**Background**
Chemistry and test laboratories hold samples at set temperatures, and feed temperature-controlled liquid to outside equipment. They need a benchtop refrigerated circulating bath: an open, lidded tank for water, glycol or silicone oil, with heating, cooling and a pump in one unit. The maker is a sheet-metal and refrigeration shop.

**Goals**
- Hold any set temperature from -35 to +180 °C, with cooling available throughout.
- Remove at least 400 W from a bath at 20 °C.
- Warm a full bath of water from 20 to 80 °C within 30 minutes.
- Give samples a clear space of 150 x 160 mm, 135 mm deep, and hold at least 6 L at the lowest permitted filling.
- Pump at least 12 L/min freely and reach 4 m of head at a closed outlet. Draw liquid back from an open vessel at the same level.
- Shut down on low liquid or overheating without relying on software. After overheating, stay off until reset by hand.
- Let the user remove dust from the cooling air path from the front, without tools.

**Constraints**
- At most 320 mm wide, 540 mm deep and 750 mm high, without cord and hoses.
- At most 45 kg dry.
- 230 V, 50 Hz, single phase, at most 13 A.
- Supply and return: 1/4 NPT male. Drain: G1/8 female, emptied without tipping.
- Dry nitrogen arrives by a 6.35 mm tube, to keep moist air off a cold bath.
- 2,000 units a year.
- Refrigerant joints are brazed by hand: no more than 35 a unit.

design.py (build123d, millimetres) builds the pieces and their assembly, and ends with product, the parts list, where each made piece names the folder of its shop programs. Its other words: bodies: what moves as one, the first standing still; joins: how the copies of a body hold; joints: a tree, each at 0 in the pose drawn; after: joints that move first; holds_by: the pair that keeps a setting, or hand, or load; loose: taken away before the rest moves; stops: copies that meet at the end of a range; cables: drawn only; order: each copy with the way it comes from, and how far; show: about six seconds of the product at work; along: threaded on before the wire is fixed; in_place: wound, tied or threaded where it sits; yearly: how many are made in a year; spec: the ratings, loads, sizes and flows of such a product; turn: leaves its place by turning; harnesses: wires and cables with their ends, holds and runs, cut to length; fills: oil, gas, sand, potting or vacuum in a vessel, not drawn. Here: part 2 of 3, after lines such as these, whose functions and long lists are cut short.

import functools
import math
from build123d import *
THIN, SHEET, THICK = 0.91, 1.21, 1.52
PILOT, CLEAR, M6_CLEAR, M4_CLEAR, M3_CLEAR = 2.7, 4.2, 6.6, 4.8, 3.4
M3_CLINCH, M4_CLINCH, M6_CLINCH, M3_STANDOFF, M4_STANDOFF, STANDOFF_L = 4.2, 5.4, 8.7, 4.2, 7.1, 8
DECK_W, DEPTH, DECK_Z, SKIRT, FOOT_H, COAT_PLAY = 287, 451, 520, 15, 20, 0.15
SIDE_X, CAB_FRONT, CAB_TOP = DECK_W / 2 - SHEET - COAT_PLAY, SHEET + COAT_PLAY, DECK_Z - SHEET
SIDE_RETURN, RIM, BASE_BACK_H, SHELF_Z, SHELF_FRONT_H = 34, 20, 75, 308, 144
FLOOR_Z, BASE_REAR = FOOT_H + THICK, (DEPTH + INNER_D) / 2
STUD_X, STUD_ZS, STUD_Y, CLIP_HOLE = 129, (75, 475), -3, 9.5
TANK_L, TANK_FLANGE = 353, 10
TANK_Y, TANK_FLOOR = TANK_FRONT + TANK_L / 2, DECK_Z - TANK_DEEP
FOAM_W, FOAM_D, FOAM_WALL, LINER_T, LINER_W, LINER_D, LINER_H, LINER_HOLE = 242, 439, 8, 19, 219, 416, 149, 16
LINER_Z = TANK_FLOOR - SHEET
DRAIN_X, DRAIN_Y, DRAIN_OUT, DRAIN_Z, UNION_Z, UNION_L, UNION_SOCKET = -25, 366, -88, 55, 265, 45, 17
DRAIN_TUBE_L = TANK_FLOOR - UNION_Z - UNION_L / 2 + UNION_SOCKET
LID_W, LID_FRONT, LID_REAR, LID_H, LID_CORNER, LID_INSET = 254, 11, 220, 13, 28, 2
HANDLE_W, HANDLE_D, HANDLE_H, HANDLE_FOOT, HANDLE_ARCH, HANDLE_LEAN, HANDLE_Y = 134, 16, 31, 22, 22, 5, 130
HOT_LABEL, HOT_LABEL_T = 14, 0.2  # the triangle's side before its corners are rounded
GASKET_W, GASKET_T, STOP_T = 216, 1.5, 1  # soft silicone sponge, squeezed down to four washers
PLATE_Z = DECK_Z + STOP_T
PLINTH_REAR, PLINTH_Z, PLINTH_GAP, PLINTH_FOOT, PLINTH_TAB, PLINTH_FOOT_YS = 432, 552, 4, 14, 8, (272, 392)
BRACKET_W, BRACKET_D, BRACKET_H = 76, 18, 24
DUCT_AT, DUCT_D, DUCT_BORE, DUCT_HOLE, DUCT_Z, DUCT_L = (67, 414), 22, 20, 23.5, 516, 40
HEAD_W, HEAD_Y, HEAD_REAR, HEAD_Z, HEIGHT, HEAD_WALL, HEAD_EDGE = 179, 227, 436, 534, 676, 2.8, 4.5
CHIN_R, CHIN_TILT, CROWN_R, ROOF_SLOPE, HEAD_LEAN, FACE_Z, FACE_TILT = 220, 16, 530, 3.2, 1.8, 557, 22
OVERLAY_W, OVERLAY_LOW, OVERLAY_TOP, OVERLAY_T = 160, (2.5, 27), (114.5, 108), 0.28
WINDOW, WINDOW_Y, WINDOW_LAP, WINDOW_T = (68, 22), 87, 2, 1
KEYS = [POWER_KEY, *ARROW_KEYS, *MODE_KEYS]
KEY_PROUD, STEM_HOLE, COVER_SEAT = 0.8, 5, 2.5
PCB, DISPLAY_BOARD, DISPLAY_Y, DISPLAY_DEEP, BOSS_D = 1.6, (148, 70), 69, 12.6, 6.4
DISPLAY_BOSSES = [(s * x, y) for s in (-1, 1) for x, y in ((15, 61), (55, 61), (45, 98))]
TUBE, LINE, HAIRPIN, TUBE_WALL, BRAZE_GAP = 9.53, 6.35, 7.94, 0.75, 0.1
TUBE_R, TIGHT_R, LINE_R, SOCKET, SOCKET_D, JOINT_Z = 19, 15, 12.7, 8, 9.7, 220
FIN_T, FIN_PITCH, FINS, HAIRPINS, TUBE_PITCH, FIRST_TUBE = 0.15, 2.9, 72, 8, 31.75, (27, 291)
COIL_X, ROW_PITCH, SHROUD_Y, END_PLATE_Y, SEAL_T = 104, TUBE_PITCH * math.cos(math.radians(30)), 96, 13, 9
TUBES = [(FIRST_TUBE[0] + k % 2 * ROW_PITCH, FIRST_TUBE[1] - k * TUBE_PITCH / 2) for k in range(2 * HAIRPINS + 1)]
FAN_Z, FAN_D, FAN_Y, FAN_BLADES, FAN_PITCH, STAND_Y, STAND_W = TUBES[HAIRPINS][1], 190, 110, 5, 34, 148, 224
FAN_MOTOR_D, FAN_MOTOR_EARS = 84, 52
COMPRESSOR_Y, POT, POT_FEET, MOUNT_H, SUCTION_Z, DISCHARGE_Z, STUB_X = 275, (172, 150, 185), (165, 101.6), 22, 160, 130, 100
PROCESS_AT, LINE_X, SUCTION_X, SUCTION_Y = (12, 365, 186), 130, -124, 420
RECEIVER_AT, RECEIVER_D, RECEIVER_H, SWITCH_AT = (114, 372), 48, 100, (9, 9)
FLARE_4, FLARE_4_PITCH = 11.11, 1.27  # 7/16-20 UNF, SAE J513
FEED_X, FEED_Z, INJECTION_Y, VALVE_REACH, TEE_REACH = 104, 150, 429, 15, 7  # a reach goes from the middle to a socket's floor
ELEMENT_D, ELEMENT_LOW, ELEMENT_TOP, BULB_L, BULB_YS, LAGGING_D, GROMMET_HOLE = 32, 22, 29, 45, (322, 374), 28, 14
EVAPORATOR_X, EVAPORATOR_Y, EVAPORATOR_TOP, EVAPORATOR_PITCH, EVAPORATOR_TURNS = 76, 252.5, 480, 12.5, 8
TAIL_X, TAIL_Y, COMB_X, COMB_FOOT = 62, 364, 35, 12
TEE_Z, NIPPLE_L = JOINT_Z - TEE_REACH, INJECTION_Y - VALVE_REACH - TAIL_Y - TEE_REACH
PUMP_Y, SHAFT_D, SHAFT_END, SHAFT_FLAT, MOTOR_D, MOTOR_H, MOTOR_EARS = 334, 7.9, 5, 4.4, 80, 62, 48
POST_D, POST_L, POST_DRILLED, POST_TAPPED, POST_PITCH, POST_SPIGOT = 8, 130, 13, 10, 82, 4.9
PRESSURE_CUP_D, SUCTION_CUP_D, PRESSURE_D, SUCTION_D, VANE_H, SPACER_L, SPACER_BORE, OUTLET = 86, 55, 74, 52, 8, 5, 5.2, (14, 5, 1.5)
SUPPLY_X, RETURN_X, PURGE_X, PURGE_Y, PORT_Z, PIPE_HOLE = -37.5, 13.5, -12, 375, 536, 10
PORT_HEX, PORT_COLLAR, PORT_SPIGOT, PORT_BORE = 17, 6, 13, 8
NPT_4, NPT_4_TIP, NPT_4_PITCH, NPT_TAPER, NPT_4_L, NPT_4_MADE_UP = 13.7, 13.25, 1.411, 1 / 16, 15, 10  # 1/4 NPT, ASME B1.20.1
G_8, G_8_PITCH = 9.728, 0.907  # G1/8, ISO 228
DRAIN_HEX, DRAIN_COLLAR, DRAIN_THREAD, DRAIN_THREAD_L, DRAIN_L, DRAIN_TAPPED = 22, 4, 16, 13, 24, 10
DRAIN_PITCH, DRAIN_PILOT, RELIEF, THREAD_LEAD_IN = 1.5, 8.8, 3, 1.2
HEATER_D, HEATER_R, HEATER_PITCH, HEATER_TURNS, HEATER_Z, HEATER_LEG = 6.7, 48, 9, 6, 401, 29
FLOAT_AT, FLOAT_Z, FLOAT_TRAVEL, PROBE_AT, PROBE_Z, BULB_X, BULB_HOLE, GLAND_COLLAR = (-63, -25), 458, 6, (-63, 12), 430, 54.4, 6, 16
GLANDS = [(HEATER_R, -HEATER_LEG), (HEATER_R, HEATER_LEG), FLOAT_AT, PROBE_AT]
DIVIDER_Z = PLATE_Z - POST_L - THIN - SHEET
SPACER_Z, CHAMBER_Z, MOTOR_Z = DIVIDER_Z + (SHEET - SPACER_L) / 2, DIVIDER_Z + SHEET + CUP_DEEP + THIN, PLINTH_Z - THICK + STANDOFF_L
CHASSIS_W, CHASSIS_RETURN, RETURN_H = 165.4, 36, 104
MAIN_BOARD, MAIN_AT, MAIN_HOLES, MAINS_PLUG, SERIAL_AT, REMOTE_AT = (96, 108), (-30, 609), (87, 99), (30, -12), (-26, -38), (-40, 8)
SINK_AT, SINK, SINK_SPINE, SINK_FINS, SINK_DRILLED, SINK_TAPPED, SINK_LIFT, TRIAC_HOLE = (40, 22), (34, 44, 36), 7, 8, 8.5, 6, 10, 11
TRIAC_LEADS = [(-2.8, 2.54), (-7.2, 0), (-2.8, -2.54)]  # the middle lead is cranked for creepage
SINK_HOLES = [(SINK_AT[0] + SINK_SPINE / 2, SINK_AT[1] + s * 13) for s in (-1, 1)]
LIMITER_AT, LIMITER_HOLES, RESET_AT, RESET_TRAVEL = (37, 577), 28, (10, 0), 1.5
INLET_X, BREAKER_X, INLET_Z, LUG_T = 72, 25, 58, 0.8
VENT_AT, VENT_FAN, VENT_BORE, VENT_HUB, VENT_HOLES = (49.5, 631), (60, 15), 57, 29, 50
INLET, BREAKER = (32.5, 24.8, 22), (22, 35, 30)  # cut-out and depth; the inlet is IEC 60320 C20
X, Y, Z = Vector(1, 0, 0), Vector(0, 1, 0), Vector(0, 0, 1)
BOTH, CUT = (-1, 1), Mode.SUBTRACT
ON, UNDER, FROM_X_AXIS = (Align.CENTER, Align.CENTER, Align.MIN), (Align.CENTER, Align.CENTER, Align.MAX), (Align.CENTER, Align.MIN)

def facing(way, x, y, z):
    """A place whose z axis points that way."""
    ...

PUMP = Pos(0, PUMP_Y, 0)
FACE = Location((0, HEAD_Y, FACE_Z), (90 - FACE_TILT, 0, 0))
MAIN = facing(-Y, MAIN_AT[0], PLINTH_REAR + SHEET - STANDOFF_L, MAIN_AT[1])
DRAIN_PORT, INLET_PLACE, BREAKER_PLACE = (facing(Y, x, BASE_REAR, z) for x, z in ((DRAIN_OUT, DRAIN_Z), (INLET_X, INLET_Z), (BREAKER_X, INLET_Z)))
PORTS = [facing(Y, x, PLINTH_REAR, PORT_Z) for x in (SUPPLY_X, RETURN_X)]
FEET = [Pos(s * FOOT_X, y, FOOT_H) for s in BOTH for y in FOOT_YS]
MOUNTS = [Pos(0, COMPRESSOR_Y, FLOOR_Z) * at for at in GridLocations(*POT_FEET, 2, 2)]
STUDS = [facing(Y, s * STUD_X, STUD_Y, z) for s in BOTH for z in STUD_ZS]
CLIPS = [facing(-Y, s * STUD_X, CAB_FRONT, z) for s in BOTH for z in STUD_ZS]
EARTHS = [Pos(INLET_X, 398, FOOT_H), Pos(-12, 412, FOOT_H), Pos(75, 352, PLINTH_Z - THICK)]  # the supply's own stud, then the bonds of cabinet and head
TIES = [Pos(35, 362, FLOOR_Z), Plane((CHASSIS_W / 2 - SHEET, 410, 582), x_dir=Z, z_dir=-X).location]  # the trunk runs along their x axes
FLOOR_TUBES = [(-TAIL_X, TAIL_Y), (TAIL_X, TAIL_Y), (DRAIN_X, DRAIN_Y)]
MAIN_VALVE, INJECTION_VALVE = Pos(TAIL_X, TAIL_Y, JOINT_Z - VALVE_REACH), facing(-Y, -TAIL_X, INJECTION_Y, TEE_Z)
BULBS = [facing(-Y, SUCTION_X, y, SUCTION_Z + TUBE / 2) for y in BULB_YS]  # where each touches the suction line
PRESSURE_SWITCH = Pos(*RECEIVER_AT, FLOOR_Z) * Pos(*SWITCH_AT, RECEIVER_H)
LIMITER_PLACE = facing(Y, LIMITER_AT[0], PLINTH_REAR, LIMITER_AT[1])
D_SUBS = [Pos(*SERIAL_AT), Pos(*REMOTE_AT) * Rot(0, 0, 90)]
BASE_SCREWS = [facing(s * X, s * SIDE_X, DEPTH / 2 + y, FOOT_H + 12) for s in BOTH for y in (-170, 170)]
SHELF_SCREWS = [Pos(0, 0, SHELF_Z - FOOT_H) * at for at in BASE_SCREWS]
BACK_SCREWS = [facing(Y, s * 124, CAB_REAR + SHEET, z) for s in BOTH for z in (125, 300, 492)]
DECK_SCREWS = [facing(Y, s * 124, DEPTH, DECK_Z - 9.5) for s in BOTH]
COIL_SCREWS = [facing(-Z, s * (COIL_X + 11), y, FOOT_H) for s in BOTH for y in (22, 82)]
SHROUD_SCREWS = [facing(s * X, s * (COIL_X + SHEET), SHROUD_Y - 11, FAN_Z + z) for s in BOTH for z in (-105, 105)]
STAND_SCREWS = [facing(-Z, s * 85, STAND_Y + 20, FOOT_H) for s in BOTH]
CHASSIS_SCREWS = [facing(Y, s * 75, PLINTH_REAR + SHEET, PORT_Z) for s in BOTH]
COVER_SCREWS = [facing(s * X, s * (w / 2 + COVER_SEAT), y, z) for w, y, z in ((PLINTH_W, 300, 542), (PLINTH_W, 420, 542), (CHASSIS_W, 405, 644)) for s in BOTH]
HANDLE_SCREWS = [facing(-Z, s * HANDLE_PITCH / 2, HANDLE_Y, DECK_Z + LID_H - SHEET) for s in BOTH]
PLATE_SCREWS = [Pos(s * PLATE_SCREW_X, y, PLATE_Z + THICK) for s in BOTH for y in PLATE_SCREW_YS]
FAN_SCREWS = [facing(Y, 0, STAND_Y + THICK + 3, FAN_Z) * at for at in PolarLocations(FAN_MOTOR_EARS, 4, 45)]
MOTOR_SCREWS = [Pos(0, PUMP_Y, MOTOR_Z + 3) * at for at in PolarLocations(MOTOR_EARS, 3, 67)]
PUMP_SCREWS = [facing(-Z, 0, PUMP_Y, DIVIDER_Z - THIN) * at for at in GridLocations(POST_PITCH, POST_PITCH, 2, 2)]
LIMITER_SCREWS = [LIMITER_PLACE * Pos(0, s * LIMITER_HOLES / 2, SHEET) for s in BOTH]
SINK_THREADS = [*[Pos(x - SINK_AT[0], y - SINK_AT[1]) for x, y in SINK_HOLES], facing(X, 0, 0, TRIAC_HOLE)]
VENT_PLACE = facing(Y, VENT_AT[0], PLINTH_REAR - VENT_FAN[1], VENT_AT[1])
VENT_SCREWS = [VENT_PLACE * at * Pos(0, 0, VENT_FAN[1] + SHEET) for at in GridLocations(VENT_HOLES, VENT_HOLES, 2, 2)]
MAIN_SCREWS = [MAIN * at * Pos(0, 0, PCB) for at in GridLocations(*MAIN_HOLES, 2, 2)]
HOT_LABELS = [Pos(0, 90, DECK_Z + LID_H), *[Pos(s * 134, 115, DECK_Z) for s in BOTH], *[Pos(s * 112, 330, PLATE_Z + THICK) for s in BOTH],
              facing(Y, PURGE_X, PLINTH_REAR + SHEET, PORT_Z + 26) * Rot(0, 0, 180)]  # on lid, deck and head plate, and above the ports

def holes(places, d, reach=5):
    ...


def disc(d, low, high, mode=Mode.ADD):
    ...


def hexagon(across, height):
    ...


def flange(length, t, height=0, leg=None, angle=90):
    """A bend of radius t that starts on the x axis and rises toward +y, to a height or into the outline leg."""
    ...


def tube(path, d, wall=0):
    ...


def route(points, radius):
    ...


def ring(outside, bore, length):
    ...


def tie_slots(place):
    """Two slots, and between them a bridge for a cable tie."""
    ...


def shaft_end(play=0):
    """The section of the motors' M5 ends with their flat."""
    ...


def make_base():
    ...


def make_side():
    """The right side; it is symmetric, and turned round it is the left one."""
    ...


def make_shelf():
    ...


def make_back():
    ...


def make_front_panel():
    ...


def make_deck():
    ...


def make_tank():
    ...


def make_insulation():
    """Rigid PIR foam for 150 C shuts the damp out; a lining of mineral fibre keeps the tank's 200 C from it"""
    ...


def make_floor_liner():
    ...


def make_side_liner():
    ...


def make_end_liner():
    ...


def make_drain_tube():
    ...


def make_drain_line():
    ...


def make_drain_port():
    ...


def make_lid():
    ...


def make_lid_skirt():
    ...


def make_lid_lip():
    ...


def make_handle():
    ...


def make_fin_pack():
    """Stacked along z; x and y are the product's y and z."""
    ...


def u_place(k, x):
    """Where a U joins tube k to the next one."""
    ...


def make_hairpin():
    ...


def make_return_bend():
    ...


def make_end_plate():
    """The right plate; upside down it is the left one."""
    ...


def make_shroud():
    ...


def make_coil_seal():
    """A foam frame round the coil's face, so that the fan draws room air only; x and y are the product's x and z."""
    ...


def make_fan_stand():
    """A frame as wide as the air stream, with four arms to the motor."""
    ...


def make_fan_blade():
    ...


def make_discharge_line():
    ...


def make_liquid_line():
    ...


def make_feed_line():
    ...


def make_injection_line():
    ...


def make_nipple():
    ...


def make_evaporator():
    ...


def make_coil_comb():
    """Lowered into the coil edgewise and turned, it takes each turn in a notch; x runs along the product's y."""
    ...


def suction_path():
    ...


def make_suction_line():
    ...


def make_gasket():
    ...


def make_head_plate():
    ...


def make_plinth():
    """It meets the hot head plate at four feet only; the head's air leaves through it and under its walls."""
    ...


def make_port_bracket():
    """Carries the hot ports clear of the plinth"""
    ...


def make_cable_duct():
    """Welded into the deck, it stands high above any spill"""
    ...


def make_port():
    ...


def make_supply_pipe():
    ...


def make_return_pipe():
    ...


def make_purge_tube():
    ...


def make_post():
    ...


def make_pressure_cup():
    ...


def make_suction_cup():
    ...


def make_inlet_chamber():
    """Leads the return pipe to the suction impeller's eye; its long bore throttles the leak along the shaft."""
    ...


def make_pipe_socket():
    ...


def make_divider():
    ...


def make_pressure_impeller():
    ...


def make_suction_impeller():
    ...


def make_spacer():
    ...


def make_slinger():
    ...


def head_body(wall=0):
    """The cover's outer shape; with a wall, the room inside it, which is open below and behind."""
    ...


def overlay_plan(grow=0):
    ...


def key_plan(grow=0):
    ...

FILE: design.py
def key_pillows():
    with BuildPart() as pillows:
        for foot in key_plan().faces():
            loft([foot, Pos(0, 0, KEY_PROUD) * key_plan(-KEY_PROUD).faces().sort_by_distance(foot.center())[0]])
    return pillows.part


def window_block(grow, deep):
    with BuildPart() as block:
        with Locations((0, WINDOW_Y)):
            Box(WINDOW[0] + 2 * grow, WINDOW[1] + 2 * grow, deep, align=UNDER)
    return block.part


@functools.cache
def head_skin():
    """The cover as a solid, with the recesses for overlay and window."""
    with BuildPart() as skin:
        add(head_body())
        with BuildSketch():
            add(overlay_plan(0.3))
        extrude(amount=OVERLAY_T, both=True, mode=CUT)
        add(window_block(WINDOW_LAP + 0.3, OVERLAY_T + WINDOW_T), mode=CUT)
    return skin.part


def cover_screw_room():
    with BuildPart() as room:
        disc(M3_CLEAR, -3, 0)
        disc(8, 0, 40)
    return room.part


def make_head_cover():
    with BuildPart() as cover:
        add(head_skin())
        add([head_body(HEAD_WALL), window_block(0, HEAD_WALL + 1)], mode=CUT)
        holes(KEYS, STEM_HOLE)  # the switches' stems reach up to the film
        with Locations(*[(x, y, -DISPLAY_DEEP) for x, y in DISPLAY_BOSSES]):
            Cone(BOSS_D / 2 - 0.2, BOSS_D / 2, DISPLAY_DEEP - HEAD_WALL, align=ON)
            Cone(1.2, 1.1, DISPLAY_DEEP - HEAD_WALL + 0.4, align=ON, mode=CUT)
        add([FACE.inverse() * at * cover_screw_room() for at in COVER_SCREWS], mode=CUT)
    return cover.part


def overlay_blank():
    with BuildPart() as film:
        with BuildSketch():
            add(overlay_plan())
        extrude(amount=-OVERLAY_T)
        add(window_block(0, 1), mode=CUT)
    return film.part


def make_overlay():
    """One film with embossed keys, which seals the face."""
    with BuildPart() as overlay:
        add([overlay_blank(), key_pillows()])
        add(Pos(0, 0, -OVERLAY_T) * key_pillows(), mode=CUT)
    return overlay.part


def make_window():
    return window_block(WINDOW_LAP, WINDOW_T)


def make_display_board():
    with BuildPart() as board:
        with Locations((0, DISPLAY_Y)):
            Box(*DISPLAY_BOARD, PCB, align=ON)
        holes(DISPLAY_BOSSES, M3_CLEAR)
    return board.part


def make_main_board():
    with BuildPart() as board:
        Box(*MAIN_BOARD, PCB, align=ON)
        holes([*GridLocations(*MAIN_HOLES, 2, 2), *SINK_HOLES], M3_CLEAR)
        holes([place * at for place in D_SUBS for at in GridLocations(25, 0, 2, 1)], 3.2)  # the sockets' pegs
        holes([Pos(*MAINS_PLUG) * Pos(6, y) for y in (-5.2, 10.9)], 3)
    return board.part


def make_heat_sink():
    """Its fins stand out beyond the board's edge, along the vent fan's jet."""
    wide, high, long = SINK
    with BuildPart() as sink:
        with BuildSketch():
            Rectangle(SINK_SPINE, high, align=(Align.MIN, Align.CENTER))
            with Locations((wide / 2, 0)), GridLocations(0, (high - 2) / (SINK_FINS - 1), 1, SINK_FINS):
                Rectangle(wide, 2)
        extrude(amount=long)
        with Locations(*SINK_THREADS):
            disc(2.5, 0, SINK_DRILLED, CUT)
            disc(3, 0, SINK_TAPPED, CUT)
    return sink.part


def make_chassis():
    """The head's rear panel, which is shut behind the board"""
    low, top, flat = PORT_Z - 8, HEIGHT - HEAD_WALL - 1.5, CHASSIS_W - 4 * SHEET
    with BuildPart() as chassis:
        with BuildSketch(Plane.XZ.offset(-PLINTH_REAR)):
            with Locations((0, low)):
                Rectangle(flat, top - low, align=FROM_X_AXIS)
            with Locations((PURGE_X, low)):
                RectangleRounded(BRACKET_W + 6, 2 * (PLINTH_Z - 2 - low), 3, mode=CUT)
            with Locations((0, top - CROWN_R)):
                Circle(CROWN_R - 0.1, mode=Mode.INTERSECT)
            with Locations(MAIN_AT), Locations(*D_SUBS):
                RectangleRounded(33, 14.5, 1, mode=CUT)  # 9-pin D-sub
            for x in range(-24, 25, 6):
                with Locations(Pos(*VENT_AT) * Pos(x, 0)):
                    SlotOverall(round(math.sqrt(VENT_BORE ** 2 - 4 * x ** 2)), 4.6, rotation=90, mode=CUT)
        extrude(amount=-SHEET)
        for s in BOTH:
            add(facing(-Y, s * flat / 2, PLINTH_REAR + SHEET, PLINTH_Z + RETURN_H / 2) * Rot(0, 0, -90 * s) * flange(RETURN_H, SHEET, CHASSIS_RETURN))
        holes(CHASSIS_SCREWS + LIMITER_SCREWS + VENT_SCREWS, M4_CLEAR)
        holes(COVER_SCREWS[4:], M3_CLINCH)
        holes([LIMITER_PLACE], 8)
        holes([LIMITER_PLACE * Pos(*RESET_AT)], 6)
        holes(MAIN_SCREWS, M3_STANDOFF, 12)
        tie_slots(TIES[1])
    return chassis.part


# ---- Bought units

def make_compressor():
    wide, deep, high = POT
    with BuildPart() as pot:
        with BuildSketch(Plane.XY.offset(16)):
            RectangleRounded(wide, deep, 72)
        extrude(amount=high)
        fillet(pot.edges().filter_by(Plane.XY), 35)
        with BuildSketch(Plane.XY.offset(15)):
            RectangleRounded(POT_FEET[0] + 26, POT_FEET[1] + 26, 13)
        extrude(amount=3)
        holes(GridLocations(*POT_FEET, 2, 2), 12, 20)
        with Locations((0, deep / 2, 120)):  # start relay, capacitor and overload
            Box(64, 60, 56)
        for way, at, d in ((X, (STUB_X, COMPRESSOR_Y, DISCHARGE_Z), LINE), (-X, (-STUB_X, COMPRESSOR_Y, SUCTION_Z), TUBE), (Y, PROCESS_AT, LINE)):
            with Locations(Pos(0, -COMPRESSOR_Y, -FLOOR_Z) * facing(way, *at)):
                disc(d + 2, -18, 0)
                disc(d + BRAZE_GAP, -SOCKET - 4, 0, CUT)
    return pot.part


def make_mount():
    with BuildPart() as mount:
        disc(22, 0, 15)
        disc(12, 15, 18)
        disc(18, 18, MOUNT_H)
        disc(6.6, 0, MOUNT_H, CUT)
    return mount.part


def make_receiver():
    """Liquid comes in at the side, and leaves by a dip tube through the desiccant."""
    inlet, outlet = facing(-Y, 0, 0, TUBES[-2][1] - FLOOR_Z), Pos(FEED_X - RECEIVER_AT[0], TAIL_Y - RECEIVER_AT[1])
    with BuildPart() as receiver:
        disc(RECEIVER_D, 0, RECEIVER_H)
        fillet(receiver.edges().filter_by(GeomType.CIRCLE), 2)
        disc(RECEIVER_D - 4, 14, RECEIVER_H - 10, CUT)
        disc(6, 0, 11, CUT)
        holes([(*SWITCH_AT, RECEIVER_H)], FLARE_4, 11)
        with Locations(inlet):
            disc(LINE + 2, RECEIVER_D / 2 - 1, RECEIVER_D / 2 + SOCKET)
            disc(LINE + BRAZE_GAP, 0, RECEIVER_D, CUT)
        add(outlet * Pos(0, 0, 18) * ring(LINE, LINE - 2 * TUBE_WALL, FEED_Z - TEE_REACH - FLOOR_Z - 18))
        holes([outlet * Pos(0, 0, RECEIVER_H)], LINE - 2 * TUBE_WALL, 11)
    return receiver.part


def make_pressure_switch():
    with BuildPart() as switch:
        disc(FLARE_4, -9, 0)
        add(hexagon(14, 10))
        disc(22, 10, 32)
        with Locations((0, -6, 32), (0, 6, 32)):
            Box(6.3, 0.8, 8, align=ON)
    return switch.part


def make_access_valve():
    with BuildPart() as valve:
        disc(LINE, -SOCKET, 42)
        add(Pos(0, 0, 42) * hexagon(11, 8))
        disc(13, 50, 65)  # the cap
        disc(LINE - 2 * TUBE_WALL, -SOCKET, 50, CUT)
    return valve.part


def sockets(reach, *ends):
    """Brazing sockets for tubes (way, diameter), with the passage between them."""
    for way, d in ends:
        with Locations(facing(way, 0, 0, 0)):
            disc(d + 2, 0, reach + SOCKET)
    for way, d in ends:
        with Locations(facing(way, 0, 0, 0)):
            disc(d + BRAZE_GAP, reach, reach + SOCKET, CUT)
            disc(d - 2 * TUBE_WALL, 0, reach, CUT)


def tee(d):
    with BuildPart() as fitting:
        sockets(TEE_REACH, (Z, d), (-Z, d), (Y, d))
    return fitting.part


def valve_body(wrap=0):
    """The element lies toward +y; with a wrap, the outside of the tape round it."""
    with BuildPart() as body:
        with Locations(facing(Y, 0, 0, 0)):
            disc(16 + 5 * wrap, -9 - 2 * wrap, ELEMENT_LOW)
            disc(ELEMENT_D + 2 * wrap, ELEMENT_LOW - wrap, ELEMENT_TOP + wrap)
    return body.part


def angle_valve(place, bulb, *capillary):
    with BuildPart() as body:
        add(valve_body())
        sockets(VALVE_REACH, (X, LINE), (Z, TUBE))
    at = bulb * Pos(0, TUBE / 2)
    with BuildPart() as valve:
        add(place * body.part)
        add(tube(route([(place * Pos(0, ELEMENT_TOP - 3)).position, *capillary, at.position], 6), 2))
        with Locations(at):
            Cylinder(TUBE / 2, BULB_L)
    return valve.part


def make_expansion_valve():
    """Both bulbs lie behind the injection tee, where the gas is never hot, and far from the last brazes."""
    y, low, high, front = TAIL_Y + ELEMENT_TOP - 3, MAIN_VALVE.position.Z, TEE_Z + 22, BULB_YS[0] - 36
    return angle_valve(MAIN_VALVE, BULBS[0], (25, y, low), (25, y, high), (SUCTION_X, y, high), (SUCTION_X, front, high), (SUCTION_X, front, SUCTION_Z + TUBE))


def make_injection_valve():
    high, rear = TEE_Z + ELEMENT_TOP - 3, BULB_YS[1] + 36
    return angle_valve(INJECTION_VALVE, BULBS[1], (SUCTION_X, rear, high), (SUCTION_X, rear, SUCTION_Z + TUBE))


def bulb_band(grow, length):
    """The outline round a bulb and the suction line."""
    with BuildPart() as band:
        with BuildSketch():
            SlotCenterToCenter(TUBE, TUBE + 2 * grow, rotation=90)
        extrude(amount=length / 2, both=True)
    return band.part


def make_bulb_strap():
    return bulb_band(0.4, 30) - bulb_band(0, 30)


def make_line_lagging():
    middle, length = Pos(0, (BULB_YS[1] - BULB_YS[0]) / 2) * BULBS[0], BULB_YS[1] - BULB_YS[0] + BULB_L
    with BuildPart() as lagging:
        add([tube(suction_path(), LAGGING_D), middle * bulb_band(10, length + 8)])
        add([tube(suction_path(), TUBE), middle * bulb_band(0.4, length), make_expansion_valve(), make_injection_valve()], mode=CUT)
        holes([facing(X, -STUB_X, COMPRESSOR_Y, SUCTION_Z) * Pos(0, 0, SOCKET)], TUBE + 2, SOCKET)
        split(bisect_by=Plane.XY.offset(TEE_Z - TEE_REACH - SOCKET), keep=Keep.BOTTOM)
    return lagging.part


def make_valve_wrap():
    with BuildPart() as wrap:
        with Locations(MAIN_VALVE):
            add(valve_body(3))
            disc(LAGGING_D, 0, SHELF_Z - 2 - MAIN_VALVE.position.Z)
            disc(TUBE, 0, SHELF_Z, CUT)
            holes([Pos(0, 0, VALVE_REACH)], TUBE + 2, SOCKET)
            holes([facing(X, VALVE_REACH, 0, 0)], LINE + 2, VALVE_REACH)
        add(make_expansion_valve(), mode=CUT)
    return wrap.part


def make_tee_wrap():
    end, run = TEE_REACH + SOCKET, INJECTION_Y - TAIL_Y
    with BuildPart() as wrap:
        add(INJECTION_VALVE * valve_body(3))
        with Locations((-TAIL_X, TAIL_Y, TEE_Z)):
            disc(LAGGING_D, -end, SHELF_Z - 2 - TEE_Z)
            with Locations(facing(Y, 0, 0, 0)):
                disc(LAGGING_D - 1, 0, run)
                disc(TUBE + 2.2, 0, run, CUT)
            disc(TUBE, 0, SHELF_Z, CUT)
            disc(TUBE + 2.5, -end, end, CUT)
        holes([INJECTION_VALVE * facing(X, VALVE_REACH, 0, 0)], LINE + 2, VALVE_REACH)
        add(make_injection_valve(), mode=CUT)
    return wrap.part


def motor_housing(d, low, high, ears, count, first):
    with BuildPart() as housing:
        disc(d, low, high)
        fillet(housing.edges().sort_by(Axis.Z)[-1], 7)
        with BuildSketch(), PolarLocations(ears - 5, count, first):
            SlotCenterToCenter(10, 11)
        extrude(amount=3)
        holes(PolarLocations(ears, count, first), M4_CLEAR)
        disc(17.6, low - STANDOFF_L, low)
        disc(SHAFT_D + 0.1, low - STANDOFF_L, high, CUT)
    return housing.part


def motor_shaft(shoulder, top, end):
    with BuildPart() as shaft:
        disc(SHAFT_D, shoulder, top)
        with BuildSketch(Plane.XY.offset(shoulder)):
            add(shaft_end())
        extrude(amount=-end)
    return shaft.part


def make_fan_motor():
    return motor_housing(FAN_MOTOR_D, -22, 36, FAN_MOTOR_EARS, 4, 45)


def make_fan_rotor():
    return motor_shaft(FAN_Y - STAND_Y - THICK, 34, 9)


def make_pump_motor():
    return motor_housing(MOTOR_D, 0, MOTOR_H, MOTOR_EARS, 3, 67)


def make_pump_rotor():
    with BuildPart() as rotor:
        add(motor_shaft(SPACER_Z + SPACER_L + THIN - MOTOR_Z, MOTOR_H + 10, 14))
        disc(56, MOTOR_H + 9, MOTOR_H + 10)
        with Locations((0, 0, MOTOR_H + 2)), PolarLocations(19, 8):  # the cooling fan
            Box(16, 1, 7, align=ON)
    return rotor.part


def make_vent_fan():
    """It blows toward -z: room air in at the back, through the heat sink, over the motor, and out through plinth and chin."""
    with BuildPart() as frame:
        with BuildSketch():
            RectangleRounded(VENT_FAN[0], VENT_FAN[0], 4)
            Circle(VENT_BORE / 2, mode=CUT)
        extrude(amount=VENT_FAN[1])
        disc(VENT_HUB, 0, 2)
        with PolarLocations(21.5, 3, 0):
            Box(16, 3.8, 2, align=ON)
        holes(GridLocations(VENT_HOLES, VENT_HOLES, 2, 2), 4.3, VENT_FAN[1])
    return frame.part


def make_vent_rotor():
    with BuildPart() as rotor:
        disc(VENT_HUB, 2.4, 14)
        with Locations((0, 0, 8.2)), PolarLocations(20, 7):
            Box(14, 14, 1, rotation=(40, 0, 0))
    return rotor.part


def gland():
    """A sleeve through the head plate up to the plinth's top."""
    with BuildPart() as fitting:
        disc(GLAND_COLLAR, PLATE_Z - 2, PLINTH_Z - THICK)
        disc(10, PLINTH_Z - THICK, PLINTH_Z + 8)
    return fitting.part


def make_heater():
    top = HEATER_Z + HEATER_TURNS * HEATER_PITCH
    rise = HEATER_LEG * HEATER_PITCH / (2 * math.pi * HEATER_R)
    with BuildLine() as path:
        FilletPolyline((*GLANDS[0], PLINTH_Z), (*GLANDS[0], HEATER_Z - rise), (HEATER_R, 0, HEATER_Z), radius=15)
        Helix(HEATER_PITCH, top - HEATER_Z, HEATER_R, center=(0, 0, HEATER_Z))
        FilletPolyline((HEATER_R, 0, top), (*GLANDS[1], top + rise), (*GLANDS[1], PLINTH_Z), radius=15)
    with BuildPart() as heater:
        add(tube(path.wire(), HEATER_D))
        with Locations(*GLANDS[:2]):
            add(gland())
            with Locations((0, 0, PLINTH_Z + 8)):
                Box(6.3, 0.8, 8, align=ON)
        add(Pos(BULB_X, 0, HEATER_Z + 4) * ring(8, 5.5, top - HEATER_Z))  # the pocket for the limiter's bulb, with a lead-in
        with Locations((BULB_X, 0, top + 4)):
            Cone(2.75, 3.8, 2, align=UNDER, mode=CUT)
    return heater.part


def make_probe():
    with BuildPart() as probe:
        add(gland())
        disc(4, PROBE_Z, PLINTH_Z)
    return probe.part


def make_float_stem():
    with BuildPart() as stem:
        add(gland())
        disc(7, FLOAT_Z - 2, PLINTH_Z)
        disc(12, FLOAT_Z - 2, FLOAT_Z)
        disc(12, FLOAT_Z + 24 + FLOAT_TRAVEL, FLOAT_Z + 26 + FLOAT_TRAVEL)
    return stem.part


def make_float():
    with BuildPart() as ball:
        disc(24, 0, 24)
        fillet(ball.edges().filter_by(GeomType.CIRCLE), 5)
        disc(7.6, 0, 24, CUT)
    return ball.part


def make_limiter():
    """Its capillary runs forward beside the heater's terminals, and down to the bulb."""
    (x, z), beside = LIMITER_AT, BULB_X + 10
    way = [(x, PLINTH_REAR - 25, z - 12), (x, PUMP_Y + 52, z - 12), (beside, PUMP_Y + 52, z - 12), (beside, PUMP_Y + 20, z - 12), (BULB_X, PUMP_Y, z - 12), (BULB_X, PUMP_Y, HEATER_Z + 60)]
    with BuildPart() as limiter:
        with Locations(LIMITER_PLACE):
            Box(34, 42, 26, align=UNDER)
            holes([(0, s * LIMITER_HOLES / 2) for s in BOTH], 4, 10)
            holes([(0, 0)], 6.1, 8)
            with Locations(RESET_AT):
                disc(4.2, -3, 0, CUT)
                disc(6.2, -4 - RESET_TRAVEL, -3, CUT)
            with Locations((-10, -5, -26), (-10, 5, -26)):
                Box(6.3, 0.8, 8, align=UNDER)
        add(tube(route(way, 8), 1.5))
        with Locations((BULB_X, PUMP_Y, HEATER_Z)):
            disc(5, 0, 65)
        chamfer(limiter.edges().sort_by(Axis.Z)[0], 1)
    return limiter.part


def make_reset_button():
    with BuildPart() as button:
        disc(6, -4, -3)
        disc(4, -3, 6)
    return button.part


def make_limiter_spindle():
    with BuildPart() as spindle:
        disc(6, -8, 7)
        with Locations((0, 0, 7)):
            Box(6, 1.2, 4, mode=CUT)
    return spindle.part


def make_triac():
    """TO-220 with an insulated tab, which lies on x = 0; its leads come 13 long."""
    low, near, far = TRIAC_HOLE - 12.8, TRIAC_LEADS[0][0], TRIAC_LEADS[1][0]
    with BuildPart() as triac:
        with Locations((0, 0, low)):
            Box(1.3, 10, 15.6, align=(Align.MAX, Align.CENTER, Align.MIN))
            Box(4.5, 10, 9.2, align=(Align.MAX, Align.CENTER, Align.MIN))
        with Locations((0, 0, -SINK_LIFT)), Locations(*TRIAC_LEADS):
            Box(1.8, 1.8, 1, align=ON)  # the solder
        for x, y in TRIAC_LEADS:
            with BuildSketch(Plane.XZ.offset(-y)):
                with BuildLine():
                    Polyline((near, low), (near, low - 2), (x, low - 2 - (near - far)), (x, -SINK_LIFT))
                trace(line_width=0.5)
            extrude(amount=0.6, both=True)
        holes([facing(X, 0, 0, TRIAC_HOLE)], 3.7)
    return triac.part


def make_key_switch():
    with BuildPart() as switch:
        Box(6, 6, 3.6, align=ON)
        disc(3.5, 0, 13)
    return switch.part


def snap_in(size, tabs):
    """A body with a rim before the panel, two catches behind it, and 6.3 mm tabs."""
    wide, high, deep = size
    with BuildPart() as body:
        Box(wide - 0.2, high - 0.2, deep, align=UNDER)
        Box(wide + 3, high + 3, 2, align=ON)
        with Locations((0, 0, -THICK)):
            Box(8, high + 1, 3, align=UNDER)
        with Locations(*[(x, y, -deep) for x, y in tabs]):
            Box(0.8, 6.3, 8, align=UNDER)
    return body.part


INLET_TABS, BREAKER_TABS = [(-9, 4), (0, -5), (9, 4)], [(5.5, 10), (-5.5, 10), (5.5, -10), (-5.5, -10)]


def make_inlet():
    with BuildPart() as inlet:
        add(snap_in(INLET, INLET_TABS))
        Box(29, 21, 38, mode=CUT)
        with Locations((-6.5, 4, -19), (6.5, 4, -19), (0, -4, -19)):
            Box(5, 2, 16, align=ON)
    return inlet.part


def make_breaker():
    with BuildPart() as breaker:
        add(snap_in(BREAKER, BREAKER_TABS))
        Box(17, 28, 14, mode=CUT)
        holes([facing(X, 0, 0, 0)], 3.1, 10.2)
    return breaker.part


def make_rocker():
    with BuildPart() as rocker:
        Box(16.6, 25, 7, rotation=(10, 0, 0))
        Cylinder(1.5, 20, rotation=(0, 90, 0))
    return rocker.part


# ---- Standard parts

def pan_screw(d, length, head, high):
    with BuildPart() as screw:
        disc(head, 0, high)
        fillet(screw.edges().sort_by(Axis.Z)[-1], high / 2)
        disc(d, -length, 0)
        with Locations((0, 0, high)), PolarLocations(0, 2, angular_range=180):
            Box(head / 2, d / 5, high, mode=CUT)
    return screw.part


def hex_nut(d, across, high):
    with BuildPart() as nut:
        add(hexagon(across, high))
        disc(d, 0, high, CUT)
    return nut.part


def clinch_nut(d, shank, body, high):
    with BuildPart() as nut:
        disc(body, 0, high)
        disc(shank, -0.9, 0)
        disc(d, -0.9, high, CUT)
    return nut.part


def make_flange_nut():
    with BuildPart() as nut:
        add([hex_nut(4, 7, 4.6), ring(10, 4, 0.8)])
    return nut.part


def make_cable_gland():
    with BuildPart() as body:
        disc(16, -8, 0)
        add(hexagon(19, 3.5))
        disc(15.2, 0, 5.5)
        disc(21.2, 5.5, 25)
        fillet(body.edges().sort_by(Axis.Z)[-1], 4)
        disc(10, -8, 25, CUT)
    return body.part


def make_duct_bush():
    with BuildPart() as bush:
        disc(DUCT_D, 0, 1.5)
        disc(DUCT_BORE, -6, 0)
        disc(17, -6, 1.5, CUT)
    return bush.part


def make_union():
    with BuildPart() as union:
        Cylinder(7, UNION_L)
        add([Pos(0, 0, z) * hexagon(17.5, high) for z, high in ((-UNION_L / 2, 14), (-3, 6), (UNION_L / 2 - 14, 14))])
        holes([(0, 0)], 7.1, UNION_L)
        holes([(0, 0, s * UNION_L / 2) for s in BOTH], TUBE, UNION_SOCKET)
    return union.part


def make_flange_bolt():
    with BuildPart() as bolt:
        add(hexagon(10, 6))
        disc(14, 0, 1.2)
        disc(6, -30, 0)
    return bolt.part


def make_foot():
    with BuildPart() as foot:
        Cone(10.5, 12.5, FOOT_H, align=UNDER)
        disc(23, -2, 0, CUT)
    return foot.part


def make_foot_stud():
    with BuildPart() as stud:
        disc(23, -2, 0)
        disc(6, 0, 18)
    return stud.part


def make_ball_stud():
    with BuildPart() as stud:
        disc(4, -9, 0)
        add(hexagon(8, 3))
        disc(4, 3, 9)
        with Locations((0, 0, 10)):
            Sphere(2.8)
    return stud.part


def make_clip():
    with BuildPart() as clip:
        disc(13, 0, CAB_FRONT - STUD_Y - 3)
        disc(CLIP_HOLE, -9, 0)
        disc(CLIP_HOLE + 1, -SHEET - 1, -SHEET)
        disc(8, -9, 2, CUT)
        disc(8, -3.9, -3.2)  # the throat that springs over the ball
        disc(4.5, -9, 0, CUT)
    return clip.part


def grommet(hole, bore, lip_d, lip_t, pierced=0):
    with BuildPart() as rubber:
        disc(hole, 0, THICK)
        disc(lip_d, -lip_t, 0)
        disc(lip_d, THICK, THICK + lip_t)
        disc(bore, -lip_t, THICK + lip_t - 0.6 * bool(pierced), CUT)
        if pierced:
            holes([(0, 0)], pierced)
    return rubber.part


def make_drain_plug():
    with BuildPart() as plug:
        disc(G_8, -8, 0)
        disc(14, 0, 3)
        add(Pos(0, 0, -2) * hexagon(5, 5), mode=CUT)
    return plug.part


def make_port_cap():
    with BuildPart() as cap:
        add(hexagon(19, 20.6))
        disc(NPT_4, 0, NPT_4_L, CUT)
    return cap.part


def make_hot_label():
    with BuildPart() as label:
        with BuildSketch() as sign:
            Polygon((-HOT_LABEL / 2, 0), (HOT_LABEL / 2, 0), (0, HOT_LABEL * math.sqrt(0.75)))
            fillet(sign.vertices(), 1)
        extrude(amount=HOT_LABEL_T)
    return label.part


if __name__ == "__main__":
    tapping, board_screw = pan_screw(3.5, 9.5, 6.6, 2.9), pan_screw(2.9, 9.5, 5.5, 2.4)
    m4_screw, m3_screw = pan_screw(4, 10, 8, 3.1), pan_screw(3, 6, 5.6, 2.4)
    m3_clinch, m4_clinch, m6_clinch = clinch_nut(3, M3_CLINCH, 6.3, 1.5), clinch_nut(4, M4_CLINCH, 7.9, 2), clinch_nut(6, M6_CLINCH, 11, 4)
    earth_nut, gland_nut, m16_nut = make_flange_nut(), hex_nut(10, 16, 5), hex_nut(16, 24, 8)
    side, end_plate, hairpin, return_bend, comb, post, port = make_side(), make_end_plate(), make_hairpin(), make_return_bend(), make_coil_comb(), make_post(), make_port()
    fan, lid, sink = facing(Y, 0, STAND_Y + THICK, FAN_Z), Pos(0, 0, DECK_Z + LID_H), MAIN * Pos(*SINK_AT, PCB + SINK_LIFT)
    assembly = Compound(children=[
        Location() * make_base(),  # Base-1
        *[at * make_foot() for at in FEET],  # Foot
        *[at * make_foot_stud() for at in FEET],  # Foot stud
        *[at * Pos(0, 0, THICK) * m6_clinch for at in FEET],  # Foot nut
        *[at * facing(-Z, 0, 0, -THICK) * m6_clinch for at in MOUNTS],  # Mount nut
        Location() * side,  # Side-1
        Pos(0, DEPTH) * Rot(0, 0, 180) * side,  # Side-2
        *[facing(-Z, at.position.X, at.position.Y, CAB_TOP - SHEET) * m4_clinch for at in PLATE_SCREWS],  # Side nut
        Location() * make_shelf(),  # Shelf-1
        Location() * make_back(),  # Back-1
        *[at * tapping for at in BASE_SCREWS + SHELF_SCREWS],  # Side screw
        *[at * tapping for at in BACK_SCREWS + DECK_SCREWS],  # Back screw
        Location() * make_front_panel(),  # Front panel-1
        *[at * make_ball_stud() for at in STUDS],  # Ball stud
        *[at * make_clip() for at in CLIPS],  # Stud clip
        Location() * make_deck(),  # Deck-1
        Pos(0, TANK_Y, DECK_Z) * make_tank(),  # Tank-1
        Location() * make_insulation(),  # Insulation-1
        Pos(0, DEPTH / 2, LINER_Z - 2 * LINER_T) * make_floor_liner(),  # Floor liner-1
        *[facing(-s * X, s * LINER_W / 2, DEPTH / 2, LINER_Z + LINER_H / 2) * make_side_liner() for s in BOTH],  # Side liner
        *[facing(s * Y, 0, TANK_Y + s * (TANK_L / 2 + SHEET), LINER_Z + LINER_H / 2) * make_end_liner() for s in BOTH],  # End liner
        Pos(DRAIN_X, DRAIN_Y, TANK_FLOOR - DRAIN_TUBE_L) * make_drain_tube(),  # Drain tube-1
        Pos(DRAIN_X, DRAIN_Y, UNION_Z) * make_union(),  # Drain union-1
        Location() * make_drain_line(),  # Drain line-1
        DRAIN_PORT * make_drain_port(),  # Drain port-1
        DRAIN_PORT * facing(-Z, 0, 0, -THICK) * m16_nut,  # Drain nut-1
        DRAIN_PORT * Pos(0, 0, DRAIN_COLLAR) * ring(14, 10, 1),  # Drain ring-1
        DRAIN_PORT * Pos(0, 0, DRAIN_COLLAR + 1) * make_drain_plug(),  # Drain plug-1
        lid * make_lid(),  # Lid-1
        lid * make_lid_skirt(),  # Lid skirt-1
        lid * make_lid_lip(),  # Lid lip-1
        lid * Pos(0, HANDLE_Y) * make_handle(),  # Handle-1
        *[at * tapping for at in HANDLE_SCREWS],  # Handle screw
        Pos(0, COMPRESSOR_Y, FLOOR_Z) * make_compressor(),  # Compressor-1
        *[at * make_mount() for at in MOUNTS],  # Compressor mount
        *[at * Pos(0, 0, MOUNT_H) * make_flange_bolt() for at in MOUNTS],  # Mount bolt, thread lock
        facing(X, -(FINS - 1) * FIN_PITCH / 2, 0, 0) * make_fin_pack(),  # Fin pack-1
        *[u_place(k, -COIL_X - SOCKET) * hairpin for k in range(0, 2 * HAIRPINS, 2)],  # Hairpin
        *[u_place(k, COIL_X + SOCKET + 5) * return_bend for k in range(1, 2 * HAIRPINS - 1, 2)],  # Return bend
        Location() * end_plate,  # End plate-1
        Pos(0, 0, 2 * FAN_Z) * Rot(0, 180, 0) * end_plate,  # End plate-2
        Location() * make_shroud(),  # Shroud-1

        facing(-Y, 0, END_PLATE_Y + 0.2, 0) * make_coil_seal(),  # Coil seal-1
        *[at * tapping for at in SHROUD_SCREWS],  # Shroud screw
        *[at * tapping for at in COIL_SCREWS + STAND_SCREWS],  # Floor screw
        Location() * make_fan_stand(),  # Fan stand-1
        *[at * facing(-Z, 0, 0, -3 - THICK) * m4_clinch for at in FAN_SCREWS],  # Stand nut
        *[at * m4_screw for at in FAN_SCREWS],  # Stand screw, thread lock
        fan * make_fan_motor(),  # Fan motor-1
        fan * make_fan_rotor(),  # Fan rotor-1
        facing(-Y, 0, FAN_Y, FAN_Z) * make_fan_blade(),  # Fan blade-1
        facing(-Y, 0, FAN_Y - SHEET, FAN_Z) * hex_nut(SHAFT_END, 8, 6.2),  # Fan nut-1
        Location() * make_discharge_line(),  # Discharge line-1
        Location() * make_liquid_line(),  # Liquid line-1
        Pos(*RECEIVER_AT, FLOOR_Z) * make_receiver(),  # Receiver-1
        facing(-Z, *RECEIVER_AT, FOOT_H) * pan_screw(6, 10, 12, 4.6),  # Receiver screw, thread lock-1
        PRESSURE_SWITCH * make_pressure_switch(),  # Pressure switch-1
        facing(Y, *PROCESS_AT) * make_access_valve(),  # Access valve-1
        Pos(FEED_X, TAIL_Y, FEED_Z) * tee(LINE),  # Liquid tee-1
        Location() * make_feed_line(),  # Feed line-1
        Location() * make_expansion_valve(),  # Expansion valve-1
        Location() * make_evaporator(),  # Evaporator-1
        *[Pos(s * COMB_X, EVAPORATOR_Y, TANK_FLOOR) * Rot(0, 0, 90) * comb for s in BOTH],  # Coil comb
        Location() * make_injection_line(),  # Injection line-1
        Location() * make_injection_valve(),  # Injection valve-1
        facing(Y, -TAIL_X, TAIL_Y + TEE_REACH, TEE_Z) * make_nipple(),  # Nipple-1
        Pos(-TAIL_X, TAIL_Y, TEE_Z) * tee(TUBE),  # Suction tee-1
        Location() * make_suction_line(),  # Suction line-1
        *[at * make_bulb_strap() for at in BULBS],  # Bulb strap
        Location() * make_line_lagging(),  # Line lagging-1
        Location() * make_valve_wrap(),  # Valve wrap-1
        Location() * make_tee_wrap(),  # Tee wrap-1
        Pos(0, 0, PLATE_Z - GASKET_T) * make_gasket(),  # Gasket-1
        Pos(0, 0, PLATE_Z) * make_head_plate(),  # Head plate-1
        *[at * m4_screw for at in PLATE_SCREWS],  # Plate screw
        *[at * Pos(0, 0, -THICK - STOP_T) * ring(10, 5.3, STOP_T) for at in PLATE_SCREWS],  # Stop washer
        Location() * make_plinth(),  # Plinth-1
        Pos(*DUCT_AT, DUCT_Z) * make_cable_duct(),  # Cable duct-1
        *[facing(s * Z, *DUCT_AT, DUCT_Z + (1 + s) * DUCT_L / 2) * make_duct_bush() for s in BOTH],  # Duct bush
        Location() * make_port_bracket(),  # Port bracket-1
        *[at * port for at in PORTS],  # Port
        *[at * Pos(0, 0, PORT_COLLAR + NPT_4_L - NPT_4_MADE_UP) * make_port_cap() for at in PORTS],  # Port cap
        Location() * make_supply_pipe(),  # Supply pipe-1
        Location() * make_return_pipe(),  # Return pipe-1
        Location() * make_purge_tube(),  # Purge tube-1
        *[Pos(at.position.X, at.position.Y, PLATE_Z - POST_L) * post for at in PUMP_SCREWS],  # Post
        facing(-Z, 0, PUMP_Y, DIVIDER_Z + SHEET) * make_suction_cup(),  # Suction cup-1
        PUMP * Pos(0, 0, CHAMBER_Z) * make_inlet_chamber(),  # Inlet chamber-1
        PUMP * Pos(SUPPLY_X, 0, PLATE_Z - POST_L) * make_pipe_socket(),  # Pipe socket-1
        PUMP * Pos(0, 0, DIVIDER_Z) * make_divider(),  # Divider-1
        PUMP * Pos(0, 0, DIVIDER_Z) * make_pressure_cup(),  # Pressure cup-1
        *[at * m4_screw for at in PUMP_SCREWS],  # Casing screw
        *[at * Pos(0, 0, -3 - STANDOFF_L) * ring(M4_STANDOFF, 4, STANDOFF_L) for at in MOTOR_SCREWS],  # Plinth standoff
        *[at * m4_screw for at in MOTOR_SCREWS],  # Motor screw, thread lock
        PUMP * Pos(0, 0, MOTOR_Z) * make_pump_motor(),  # Pump motor-1
        PUMP * Pos(0, 0, MOTOR_Z) * make_pump_rotor(),  # Pump rotor-1
        PUMP * Pos(0, 0, PLINTH_Z - 8) * make_slinger(),  # Slinger-1
        PUMP * Pos(0, 0, SPACER_Z + SPACER_L) * make_suction_impeller(),  # Suction impeller-1
        PUMP * Pos(0, 0, SPACER_Z) * make_spacer(),  # Spacer-1
        facing(-Z, 0, PUMP_Y, SPACER_Z) * make_pressure_impeller(),  # Pressure impeller-1
        facing(-Z, 0, PUMP_Y, SPACER_Z - THIN) * hex_nut(SHAFT_END, 8, 5),  # Shaft nut-1
        PUMP * make_heater(),  # Heater-1
        PUMP * Pos(*PROBE_AT) * make_probe(),  # Probe-1
        PUMP * Pos(*FLOAT_AT) * make_float_stem(),  # Level switch-1
        PUMP * Pos(*FLOAT_AT, FLOAT_Z) * make_float(),  # Float-1
        *[PUMP * Pos(*at, PLINTH_Z) * gland_nut for at in GLANDS],  # Gland nut
        Location() * make_chassis(),  # Chassis-1
        *[at * pan_screw(4, 8, 8, 3.1) for at in CHASSIS_SCREWS],  # Chassis screw
        *[at * facing(-Z, 0, 0, -SHEET - THICK) * m4_clinch for at in CHASSIS_SCREWS],  # Chassis nut
        VENT_PLACE * make_vent_fan(),  # Vent fan-1
        VENT_PLACE * make_vent_rotor(),  # Vent rotor-1
        *[at * pan_screw(4, 20, 8, 3.1) for at in VENT_SCREWS],  # Vent screw, thread lock
        *[at * facing(-Z, 0, 0, -VENT_FAN[1] - SHEET) * hex_nut(4, 7, 2.2) for at in VENT_SCREWS],  # Vent nut
        Location() * make_limiter(),  # Limiter-1
        LIMITER_PLACE * make_limiter_spindle(),  # Limiter spindle-1
        LIMITER_PLACE * Pos(*RESET_AT) * make_reset_button(),  # Reset button-1
        *[at * m4_screw for at in LIMITER_SCREWS],  # Limiter screw
        *[at * Pos(0, 0, -PCB - STANDOFF_L) * ring(M3_STANDOFF, 3, STANDOFF_L) for at in MAIN_SCREWS],  # Board standoff
        MAIN * make_main_board(),  # Main board-1
        *[at * m3_screw for at in MAIN_SCREWS],  # Board screw
        sink * make_heat_sink(),  # Heat sink-1
        sink * make_triac(),  # Triac-1
        *[MAIN * Pos(*at, PCB) * ring(6, 3.2, SINK_LIFT) for at in SINK_HOLES],  # Sink spacer
        *[MAIN * facing(-Z, *at, 0) * pan_screw(3, 16, 5.6, 2.4) for at in SINK_HOLES],  # Sink screw
        sink * facing(-X, -1.3, 0, TRIAC_HOLE) * m3_screw,  # Triac screw-1
        FACE * make_head_cover(),  # Head cover-1
        *[at * pan_screw(3, 8, 5.6, 2.4) for at in COVER_SCREWS],  # Cover screw
        *[at * facing(-Z, 0, 0, -COVER_SEAT - t) * m3_clinch for at, t in zip(COVER_SCREWS, [THICK] * 4 + [SHEET] * 2)],  # Cover nut
        FACE * make_overlay(),  # Overlay-1
        FACE * Pos(0, 0, -OVERLAY_T) * make_window(),  # Window-1
        FACE * Pos(0, 0, -DISPLAY_DEEP - PCB) * make_display_board(),  # Display board-1
        *[FACE * Pos(*at, -DISPLAY_DEEP) * make_key_switch() for at in KEYS],  # Key switch
        *[FACE * facing(-Z, *at, -DISPLAY_DEEP - PCB) * board_screw for at in DISPLAY_BOSSES],  # Display screw
        INLET_PLACE * make_inlet(),  # Mains inlet-1
        BREAKER_PLACE * make_breaker(),  # Breaker-1
        BREAKER_PLACE * make_rocker(),  # Rocker-1
        *[at * Cylinder(2, 12, align=ON) for at in EARTHS],  # Earth stud
        *[at * Pos(0, 0, THICK + lugs * LUG_T) * earth_nut for at, lugs in zip(EARTHS, (1, 2, 2))],  # Earth nut
        facing(-Z, *DUCT_AT, SHELF_Z) * make_cable_gland(),  # Cable gland-1
        Pos(*DUCT_AT, SHELF_Z + SHEET) * m16_nut,  # Cable gland nut-1
        *[Pos(*at, SHELF_Z) * grommet(GROMMET_HOLE, 10, 18, 2) for at in FLOOR_TUBES],  # Grommet
        *[PUMP * Pos(BULB_X, 0, z) * grommet(BULB_HOLE, 4, 9, 1.5, pierced=1.5) for z in (PLATE_Z, PLINTH_Z - THICK)],  # Vapour grommet
        *[at * make_hot_label() for at in HOT_LABELS],  # Hot label
    ])


# ---- The product

def made(material, finish, *names, **more):
    return {name: {"folder": name.lower().replace(" ", "_"), "material": material, "finish": finish, **more} for name in names}


def standard(size, *names, **more):
    return {name: {"bought": size, **more} for name in names}


def unit(sold_as, material, finish, grams, *threads, **more):
    return {"bought": sold_as, "material": material, "finish": finish, "grams": grams, "threads": list(threads), **more}


def thread(male, d, pitch, low, high, at=(0, 0)):
    return {"male": male, "d": d, "pitch": pitch, "from": [*at, low], "to": [*at, high]}


def copies(name, count):
    return [f"{name}-{k + 1}" for k in range(count)]


def joined(how, host, *others):
    return [[other, host, how] for other in others]


def put(way, travel, *names):
    return {"put": list(names), "from": way, "travel": travel}


def driven(name, places, travel=40):
    """One step for each side from which these screws go in."""
    ways = [tuple(round(v, 4) for v in at.z_axis.direction) for at in places]
    return [put(way, travel, *[f"{name}-{k + 1}" for k, w in enumerate(ways) if w == way]) for way in dict.fromkeys(ways)]


def group(name, first, *steps):
    return {"group": name, "steps": [{"put": first}, *steps]}


def end(on, by, at, out, **more):
    return {"on": on, "by": by, "at": at, "out": out, **more}


def lug(stud, layer, out):
    return end(f"Earth stud-{stud}", "ring M4", EARTHS[stud - 1].position + Z * (THICK + layer * LUG_T), out, row=Z)


def tie(copy, place):
    return {"tie": copy, "at": (place * Pos(0, 0, 5)).position, "along": place.x_axis.direction}


def socket(ref, board="Main board-1"):
    return {"board": board, "ref": ref}


def lead(name, first, last, way, size, *cores, after="Chassis screw-2"):
    """A harness of one run; cores are (net, colour, amps), pin for pin."""
    wires = [[net, f"a.{k}", f"b.{k}", f"{size} {colour}", amps] for k, (net, colour, amps) in enumerate(cores, 1)]
    return {"name": name, "after": after, "ends": {"a": first, "b": last}, "runs": [["a", *way, "b"]], "wires": wires}


SS, GALVANISED, CASE_GREY = "stainless steel 304", "galvanised steel DX51D", "#d4d6d5"
PUMP_MOTOR = "long-shaft circulator motor 230 V 110 W, 2850 rpm, two ball bearings, capacitor, fan and thermal cut-out, stainless shaft 7.9"
FAN_MOTOR = "condenser fan motor 230 V 30 W, 1300 rpm, d 84, impedance protected"
VENT_UNIT = "axial fan 60 x 60 x 15, 5 V, 28 m3/h"
LEVEL_SWITCH = "stainless float switch M10x1, reed contact 0.5 A, 200 C"
LIMITER = "capillary temperature limiter (thermal cut-out) 50-300 C, latching, manual reset, stainless bulb 5 x 65"
BREAKER_UNIT = "two-pole rocker switch with thermal circuit breaker 250 V 13 A, snap-in"
FOOT_UNIT = "rubber foot with stud 25 x 20, M6 x 18, 26 kg"
FAN_SHOULDER, PUMP_SHOULDER = FAN_Y - STAND_Y - THICK, SPACER_Z + SPACER_L + THIN - MOTOR_Z
GLAND_THREAD = (True, 10, 1, PLINTH_Z - THICK, PLINTH_Z + 8)
INLET_Y, BREAKER_Y, TERMINALS = BASE_REAR - INLET[2] - 4, BASE_REAR - BREAKER[2] - 4, Vector(0, COMPRESSOR_Y + POT[1] / 2 + 30, FLOOR_Z + 120)
WETTED = ("Tank", "Evaporator", "Heater", "Head plate", "Probe", "Level switch", "Float", "Limiter", "Pump rotor", "Spacer", "Shaft nut", "Suction cup", "Divider", "Pressure cup",
          "Inlet chamber", "Pipe socket", "Suction impeller", "Pressure impeller", "Supply pipe", "Return pipe", "Drain tube", "Drain union", "Drain line", "Drain port", "Drain ring", "Drain plug")
MAINS_AMPS, EARTH_WIRE = 12, "1.5 mm2 green-yellow"

product = {
    "name": "Benchtop refrigerated circulating bath",
    "yearly": 2000,
    "pieces": {
        **made(GALVANISED, "zinc steel", "Base", "Shelf", "End plate", "Shroud", "Fan stand"),
        **made("steel DC01", CASE_GREY + " paint", "Side", "Back"),
        **made(GALVANISED, "zinc steel", "Chassis"),
        **made("ABS V0", CASE_GREY + " plastic", "Front panel"),
        **made(SS, "stainless", "Deck", "Tank", "Drain tube", "Drain line", "Lid", "Lid skirt", "Lid lip", "Evaporator", "Coil comb"),
        **made(SS, "stainless", "Head plate", "Plinth", "Port bracket", "Cable duct", "Supply pipe", "Return pipe", "Purge tube", "Post"),
        **made(SS, "stainless", "Inlet chamber", "Pipe socket", "Suction cup", "Divider", "Pressure cup", "Suction impeller", "Spacer", "Pressure impeller"),
        **made(SS, "stainless", "Port", threads=[thread(True, NPT_4, NPT_4_PITCH, PORT_COLLAR + RELIEF, PORT_COLLAR + NPT_4_L)]),
        **made(SS, "stainless", "Drain port", threads=[thread(True, DRAIN_THREAD, DRAIN_PITCH, -DRAIN_THREAD_L, -RELIEF), thread(False, G_8, G_8_PITCH, DRAIN_COLLAR - DRAIN_TAPPED, DRAIN_COLLAR)]),
        **made("copper", "copper", "Hairpin", "Return bend", "Discharge line", "Liquid line", "Feed line", "Injection line", "Nipple", "Suction line"),
        **made("aluminium 3003-H14", "aluminium", "Fin pack"),
